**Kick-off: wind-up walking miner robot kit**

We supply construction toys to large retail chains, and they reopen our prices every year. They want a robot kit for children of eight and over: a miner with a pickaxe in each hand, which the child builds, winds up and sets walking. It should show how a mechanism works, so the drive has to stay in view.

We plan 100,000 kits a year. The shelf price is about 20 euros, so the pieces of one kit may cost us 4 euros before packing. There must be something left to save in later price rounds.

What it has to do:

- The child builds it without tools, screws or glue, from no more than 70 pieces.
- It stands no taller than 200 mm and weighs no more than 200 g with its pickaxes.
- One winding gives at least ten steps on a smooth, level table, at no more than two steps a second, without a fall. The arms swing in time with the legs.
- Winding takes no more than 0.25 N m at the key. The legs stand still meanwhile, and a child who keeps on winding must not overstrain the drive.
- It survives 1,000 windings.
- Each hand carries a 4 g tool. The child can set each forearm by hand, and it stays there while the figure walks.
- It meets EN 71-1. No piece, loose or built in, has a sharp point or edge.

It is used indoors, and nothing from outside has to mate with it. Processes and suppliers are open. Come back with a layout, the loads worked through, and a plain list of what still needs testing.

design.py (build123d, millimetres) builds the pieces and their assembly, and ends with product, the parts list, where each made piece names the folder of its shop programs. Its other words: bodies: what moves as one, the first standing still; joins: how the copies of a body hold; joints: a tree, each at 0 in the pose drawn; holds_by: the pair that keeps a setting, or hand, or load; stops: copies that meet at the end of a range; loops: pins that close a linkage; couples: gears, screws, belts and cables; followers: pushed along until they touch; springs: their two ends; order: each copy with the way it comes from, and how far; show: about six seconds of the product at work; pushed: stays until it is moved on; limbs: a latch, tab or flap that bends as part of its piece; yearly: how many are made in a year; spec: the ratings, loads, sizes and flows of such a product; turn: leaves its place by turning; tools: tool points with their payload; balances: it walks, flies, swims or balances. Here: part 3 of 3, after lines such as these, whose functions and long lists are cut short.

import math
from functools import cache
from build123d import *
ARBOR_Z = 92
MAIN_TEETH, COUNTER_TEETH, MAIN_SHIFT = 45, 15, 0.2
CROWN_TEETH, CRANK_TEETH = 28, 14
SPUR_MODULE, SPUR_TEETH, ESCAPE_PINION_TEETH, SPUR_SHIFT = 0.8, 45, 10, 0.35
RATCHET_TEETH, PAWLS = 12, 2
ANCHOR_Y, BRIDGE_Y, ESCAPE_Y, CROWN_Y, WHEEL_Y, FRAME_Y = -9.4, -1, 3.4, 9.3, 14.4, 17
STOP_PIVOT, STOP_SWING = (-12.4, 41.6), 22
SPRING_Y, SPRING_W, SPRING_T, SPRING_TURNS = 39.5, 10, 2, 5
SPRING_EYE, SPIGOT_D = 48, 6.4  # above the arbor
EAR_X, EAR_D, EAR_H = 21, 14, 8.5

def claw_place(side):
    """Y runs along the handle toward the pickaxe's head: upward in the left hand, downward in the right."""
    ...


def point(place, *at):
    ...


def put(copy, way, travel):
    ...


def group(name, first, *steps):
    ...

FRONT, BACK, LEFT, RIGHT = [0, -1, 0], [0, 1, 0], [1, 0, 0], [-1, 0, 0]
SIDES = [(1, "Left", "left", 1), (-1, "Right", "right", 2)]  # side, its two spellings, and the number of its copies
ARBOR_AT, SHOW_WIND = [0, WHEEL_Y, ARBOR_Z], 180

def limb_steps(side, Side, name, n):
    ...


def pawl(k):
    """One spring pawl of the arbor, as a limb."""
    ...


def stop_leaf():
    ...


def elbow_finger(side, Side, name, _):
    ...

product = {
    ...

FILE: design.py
    # Power runs from the main wheel through the crown wheel to the crank; the train is listed from the escape wheel, which sets its pace
    "couples": [
        {"follows": "crown wheel", "drive": "escape wheel", "ratio": -ESCAPE_PINION_TEETH / SPUR_TEETH, "between": ["Crown wheel-1", "Escape wheel-1"]},
        {"follows": "crank", "drive": "crown wheel", "ratio": CROWN_TEETH / CRANK_TEETH, "between": ["Crank pinion-1", "Crown wheel-1"]},
        {"follows": "main wheel", "drive": "crown wheel", "ratio": -COUNTER_TEETH / MAIN_TEETH, "between": ["Main wheel-1", "Crown wheel-1"]},
    ],
    "limbs": [*[pawl(k) for k in range(PAWLS)], stop_leaf(), *[elbow_finger(*side) for side in SIDES]],
    "followers": [
        {"joint": "anchor", "between": ["Anchor-1", "Escape wheel-1"], "pushed": True},
        *[{"joint": f"pawl {k + 1}", "between": [f"pawl {k + 1}", "Main wheel-1"], "toward": -1} for k in range(PAWLS)],
        {"joint": "stop leaf", "between": ["stop leaf", "Back frame-1"], "toward": -1},
        *[{"joint": f"{name} elbow finger", "between": [f"{name} elbow finger", f"{Side} forearm-1"], "toward": -1} for _, Side, name, _ in SIDES],
    ],
    # The spring is the only drive, and there is no wiring.
    # Wound two turns it gives 0.2 N m, geared up to twelve turns of the crank, of which about seven walk on waxed bearings.
    # The anchor holds the crank to 0.9 turns a second or less. The toy is put away let down, since a plastic spring that is left wound takes a set.
    "springs": [{"copy": "Spiral spring-1", "from": ["frame", [0, SPRING_Y + SPRING_W / 2, ARBOR_Z + SPRING_EYE]], "to": ["arbor", [0, SPRING_Y + SPRING_W / 2, ARBOR_Z]]}],
    "order": [
        {"put": ["Back frame-1"]},
        group("arbor", "Arbor-1", put("Main wheel-1", BACK, 50)), put("@arbor", FRONT, 70),
        put("Spring holder-1", BACK, 45), put("Spiral spring-1", BACK, 25), put("Cap-9", BACK, 15), put("Winding key-1", BACK, 15), put("Cap-7", BACK, 20),
        put("Stop lever-1", FRONT, 25), put("Cap-8", FRONT, 20), put("Crown wheel-1", FRONT, 30), put("Crown axle-1", FRONT, 30),
        group("crankshaft", "Crankshaft-1", put("Crank pinion-1", LEFT, 25), put("Shaft collar-1", RIGHT, 25)), put("@crankshaft", FRONT, 25),
        put("Left side plate-1", LEFT, 25), put("Right side plate-1", RIGHT, 25), put("Crank-1", LEFT, 20), put("Crank-2", RIGHT, 20),
        group("governor", "Bridge-1", put("Escape wheel-1", BACK, 15), put("Escape axle-1", BACK, 25), put("Anchor-1", FRONT, 35), put("Escape axle-2", FRONT, 25)),
        put("@governor", FRONT, 30),
        *[{**put(f"Key-{n}", FRONT, 25), "turn": {"at": [side * EAR_X, BRIDGE_Y, ARBOR_Z], "axis": BACK, "angle": 90 * side}} for side, _, _, n in SIDES],
        *[step for side in SIDES for step in limb_steps(*side)],
        put("Breastplate-1", FRONT, 60), put("Pelvis plug-1", FRONT, 20),
        group("helmet", "Helmet-1", put("Visor-1", BACK, 30)),
        group("head", "Head core-1", put("Helmet crown-1", FRONT, 25), put("Goggle face-1", FRONT, 20), put("Eye-1", FRONT, 15), put("Eye-2", FRONT, 15), put("@helmet", FRONT, 30)),
        put("@head", FRONT, 50),
    ],
    "show": [
        {"move": {"stop lever": STOP_SWING, "left elbow": 30, "right elbow": -30}, "seconds": 0.6},
        {"move": {"wind": SHOW_WIND, "left elbow": 0}, "seconds": 1},
        {"move": {"stop lever": 0}, "seconds": 0.3},
        {"move": {"escape wheel": -SHOW_WIND * MAIN_TEETH / COUNTER_TEETH * SPUR_TEETH / ESCAPE_PINION_TEETH}, "seconds": 4.1, "steady": True},
    ],
    "balances": True,
    "tools": [{"on": f"{Side} forearm-1", "at": point(claw_place(side), 0, 0, 0), "payload_kg": 0.004} for side, Side, _, _ in SIDES],
    "spec": {"grams": 171, "size": [None, None, 180], "use": "toy"},
}
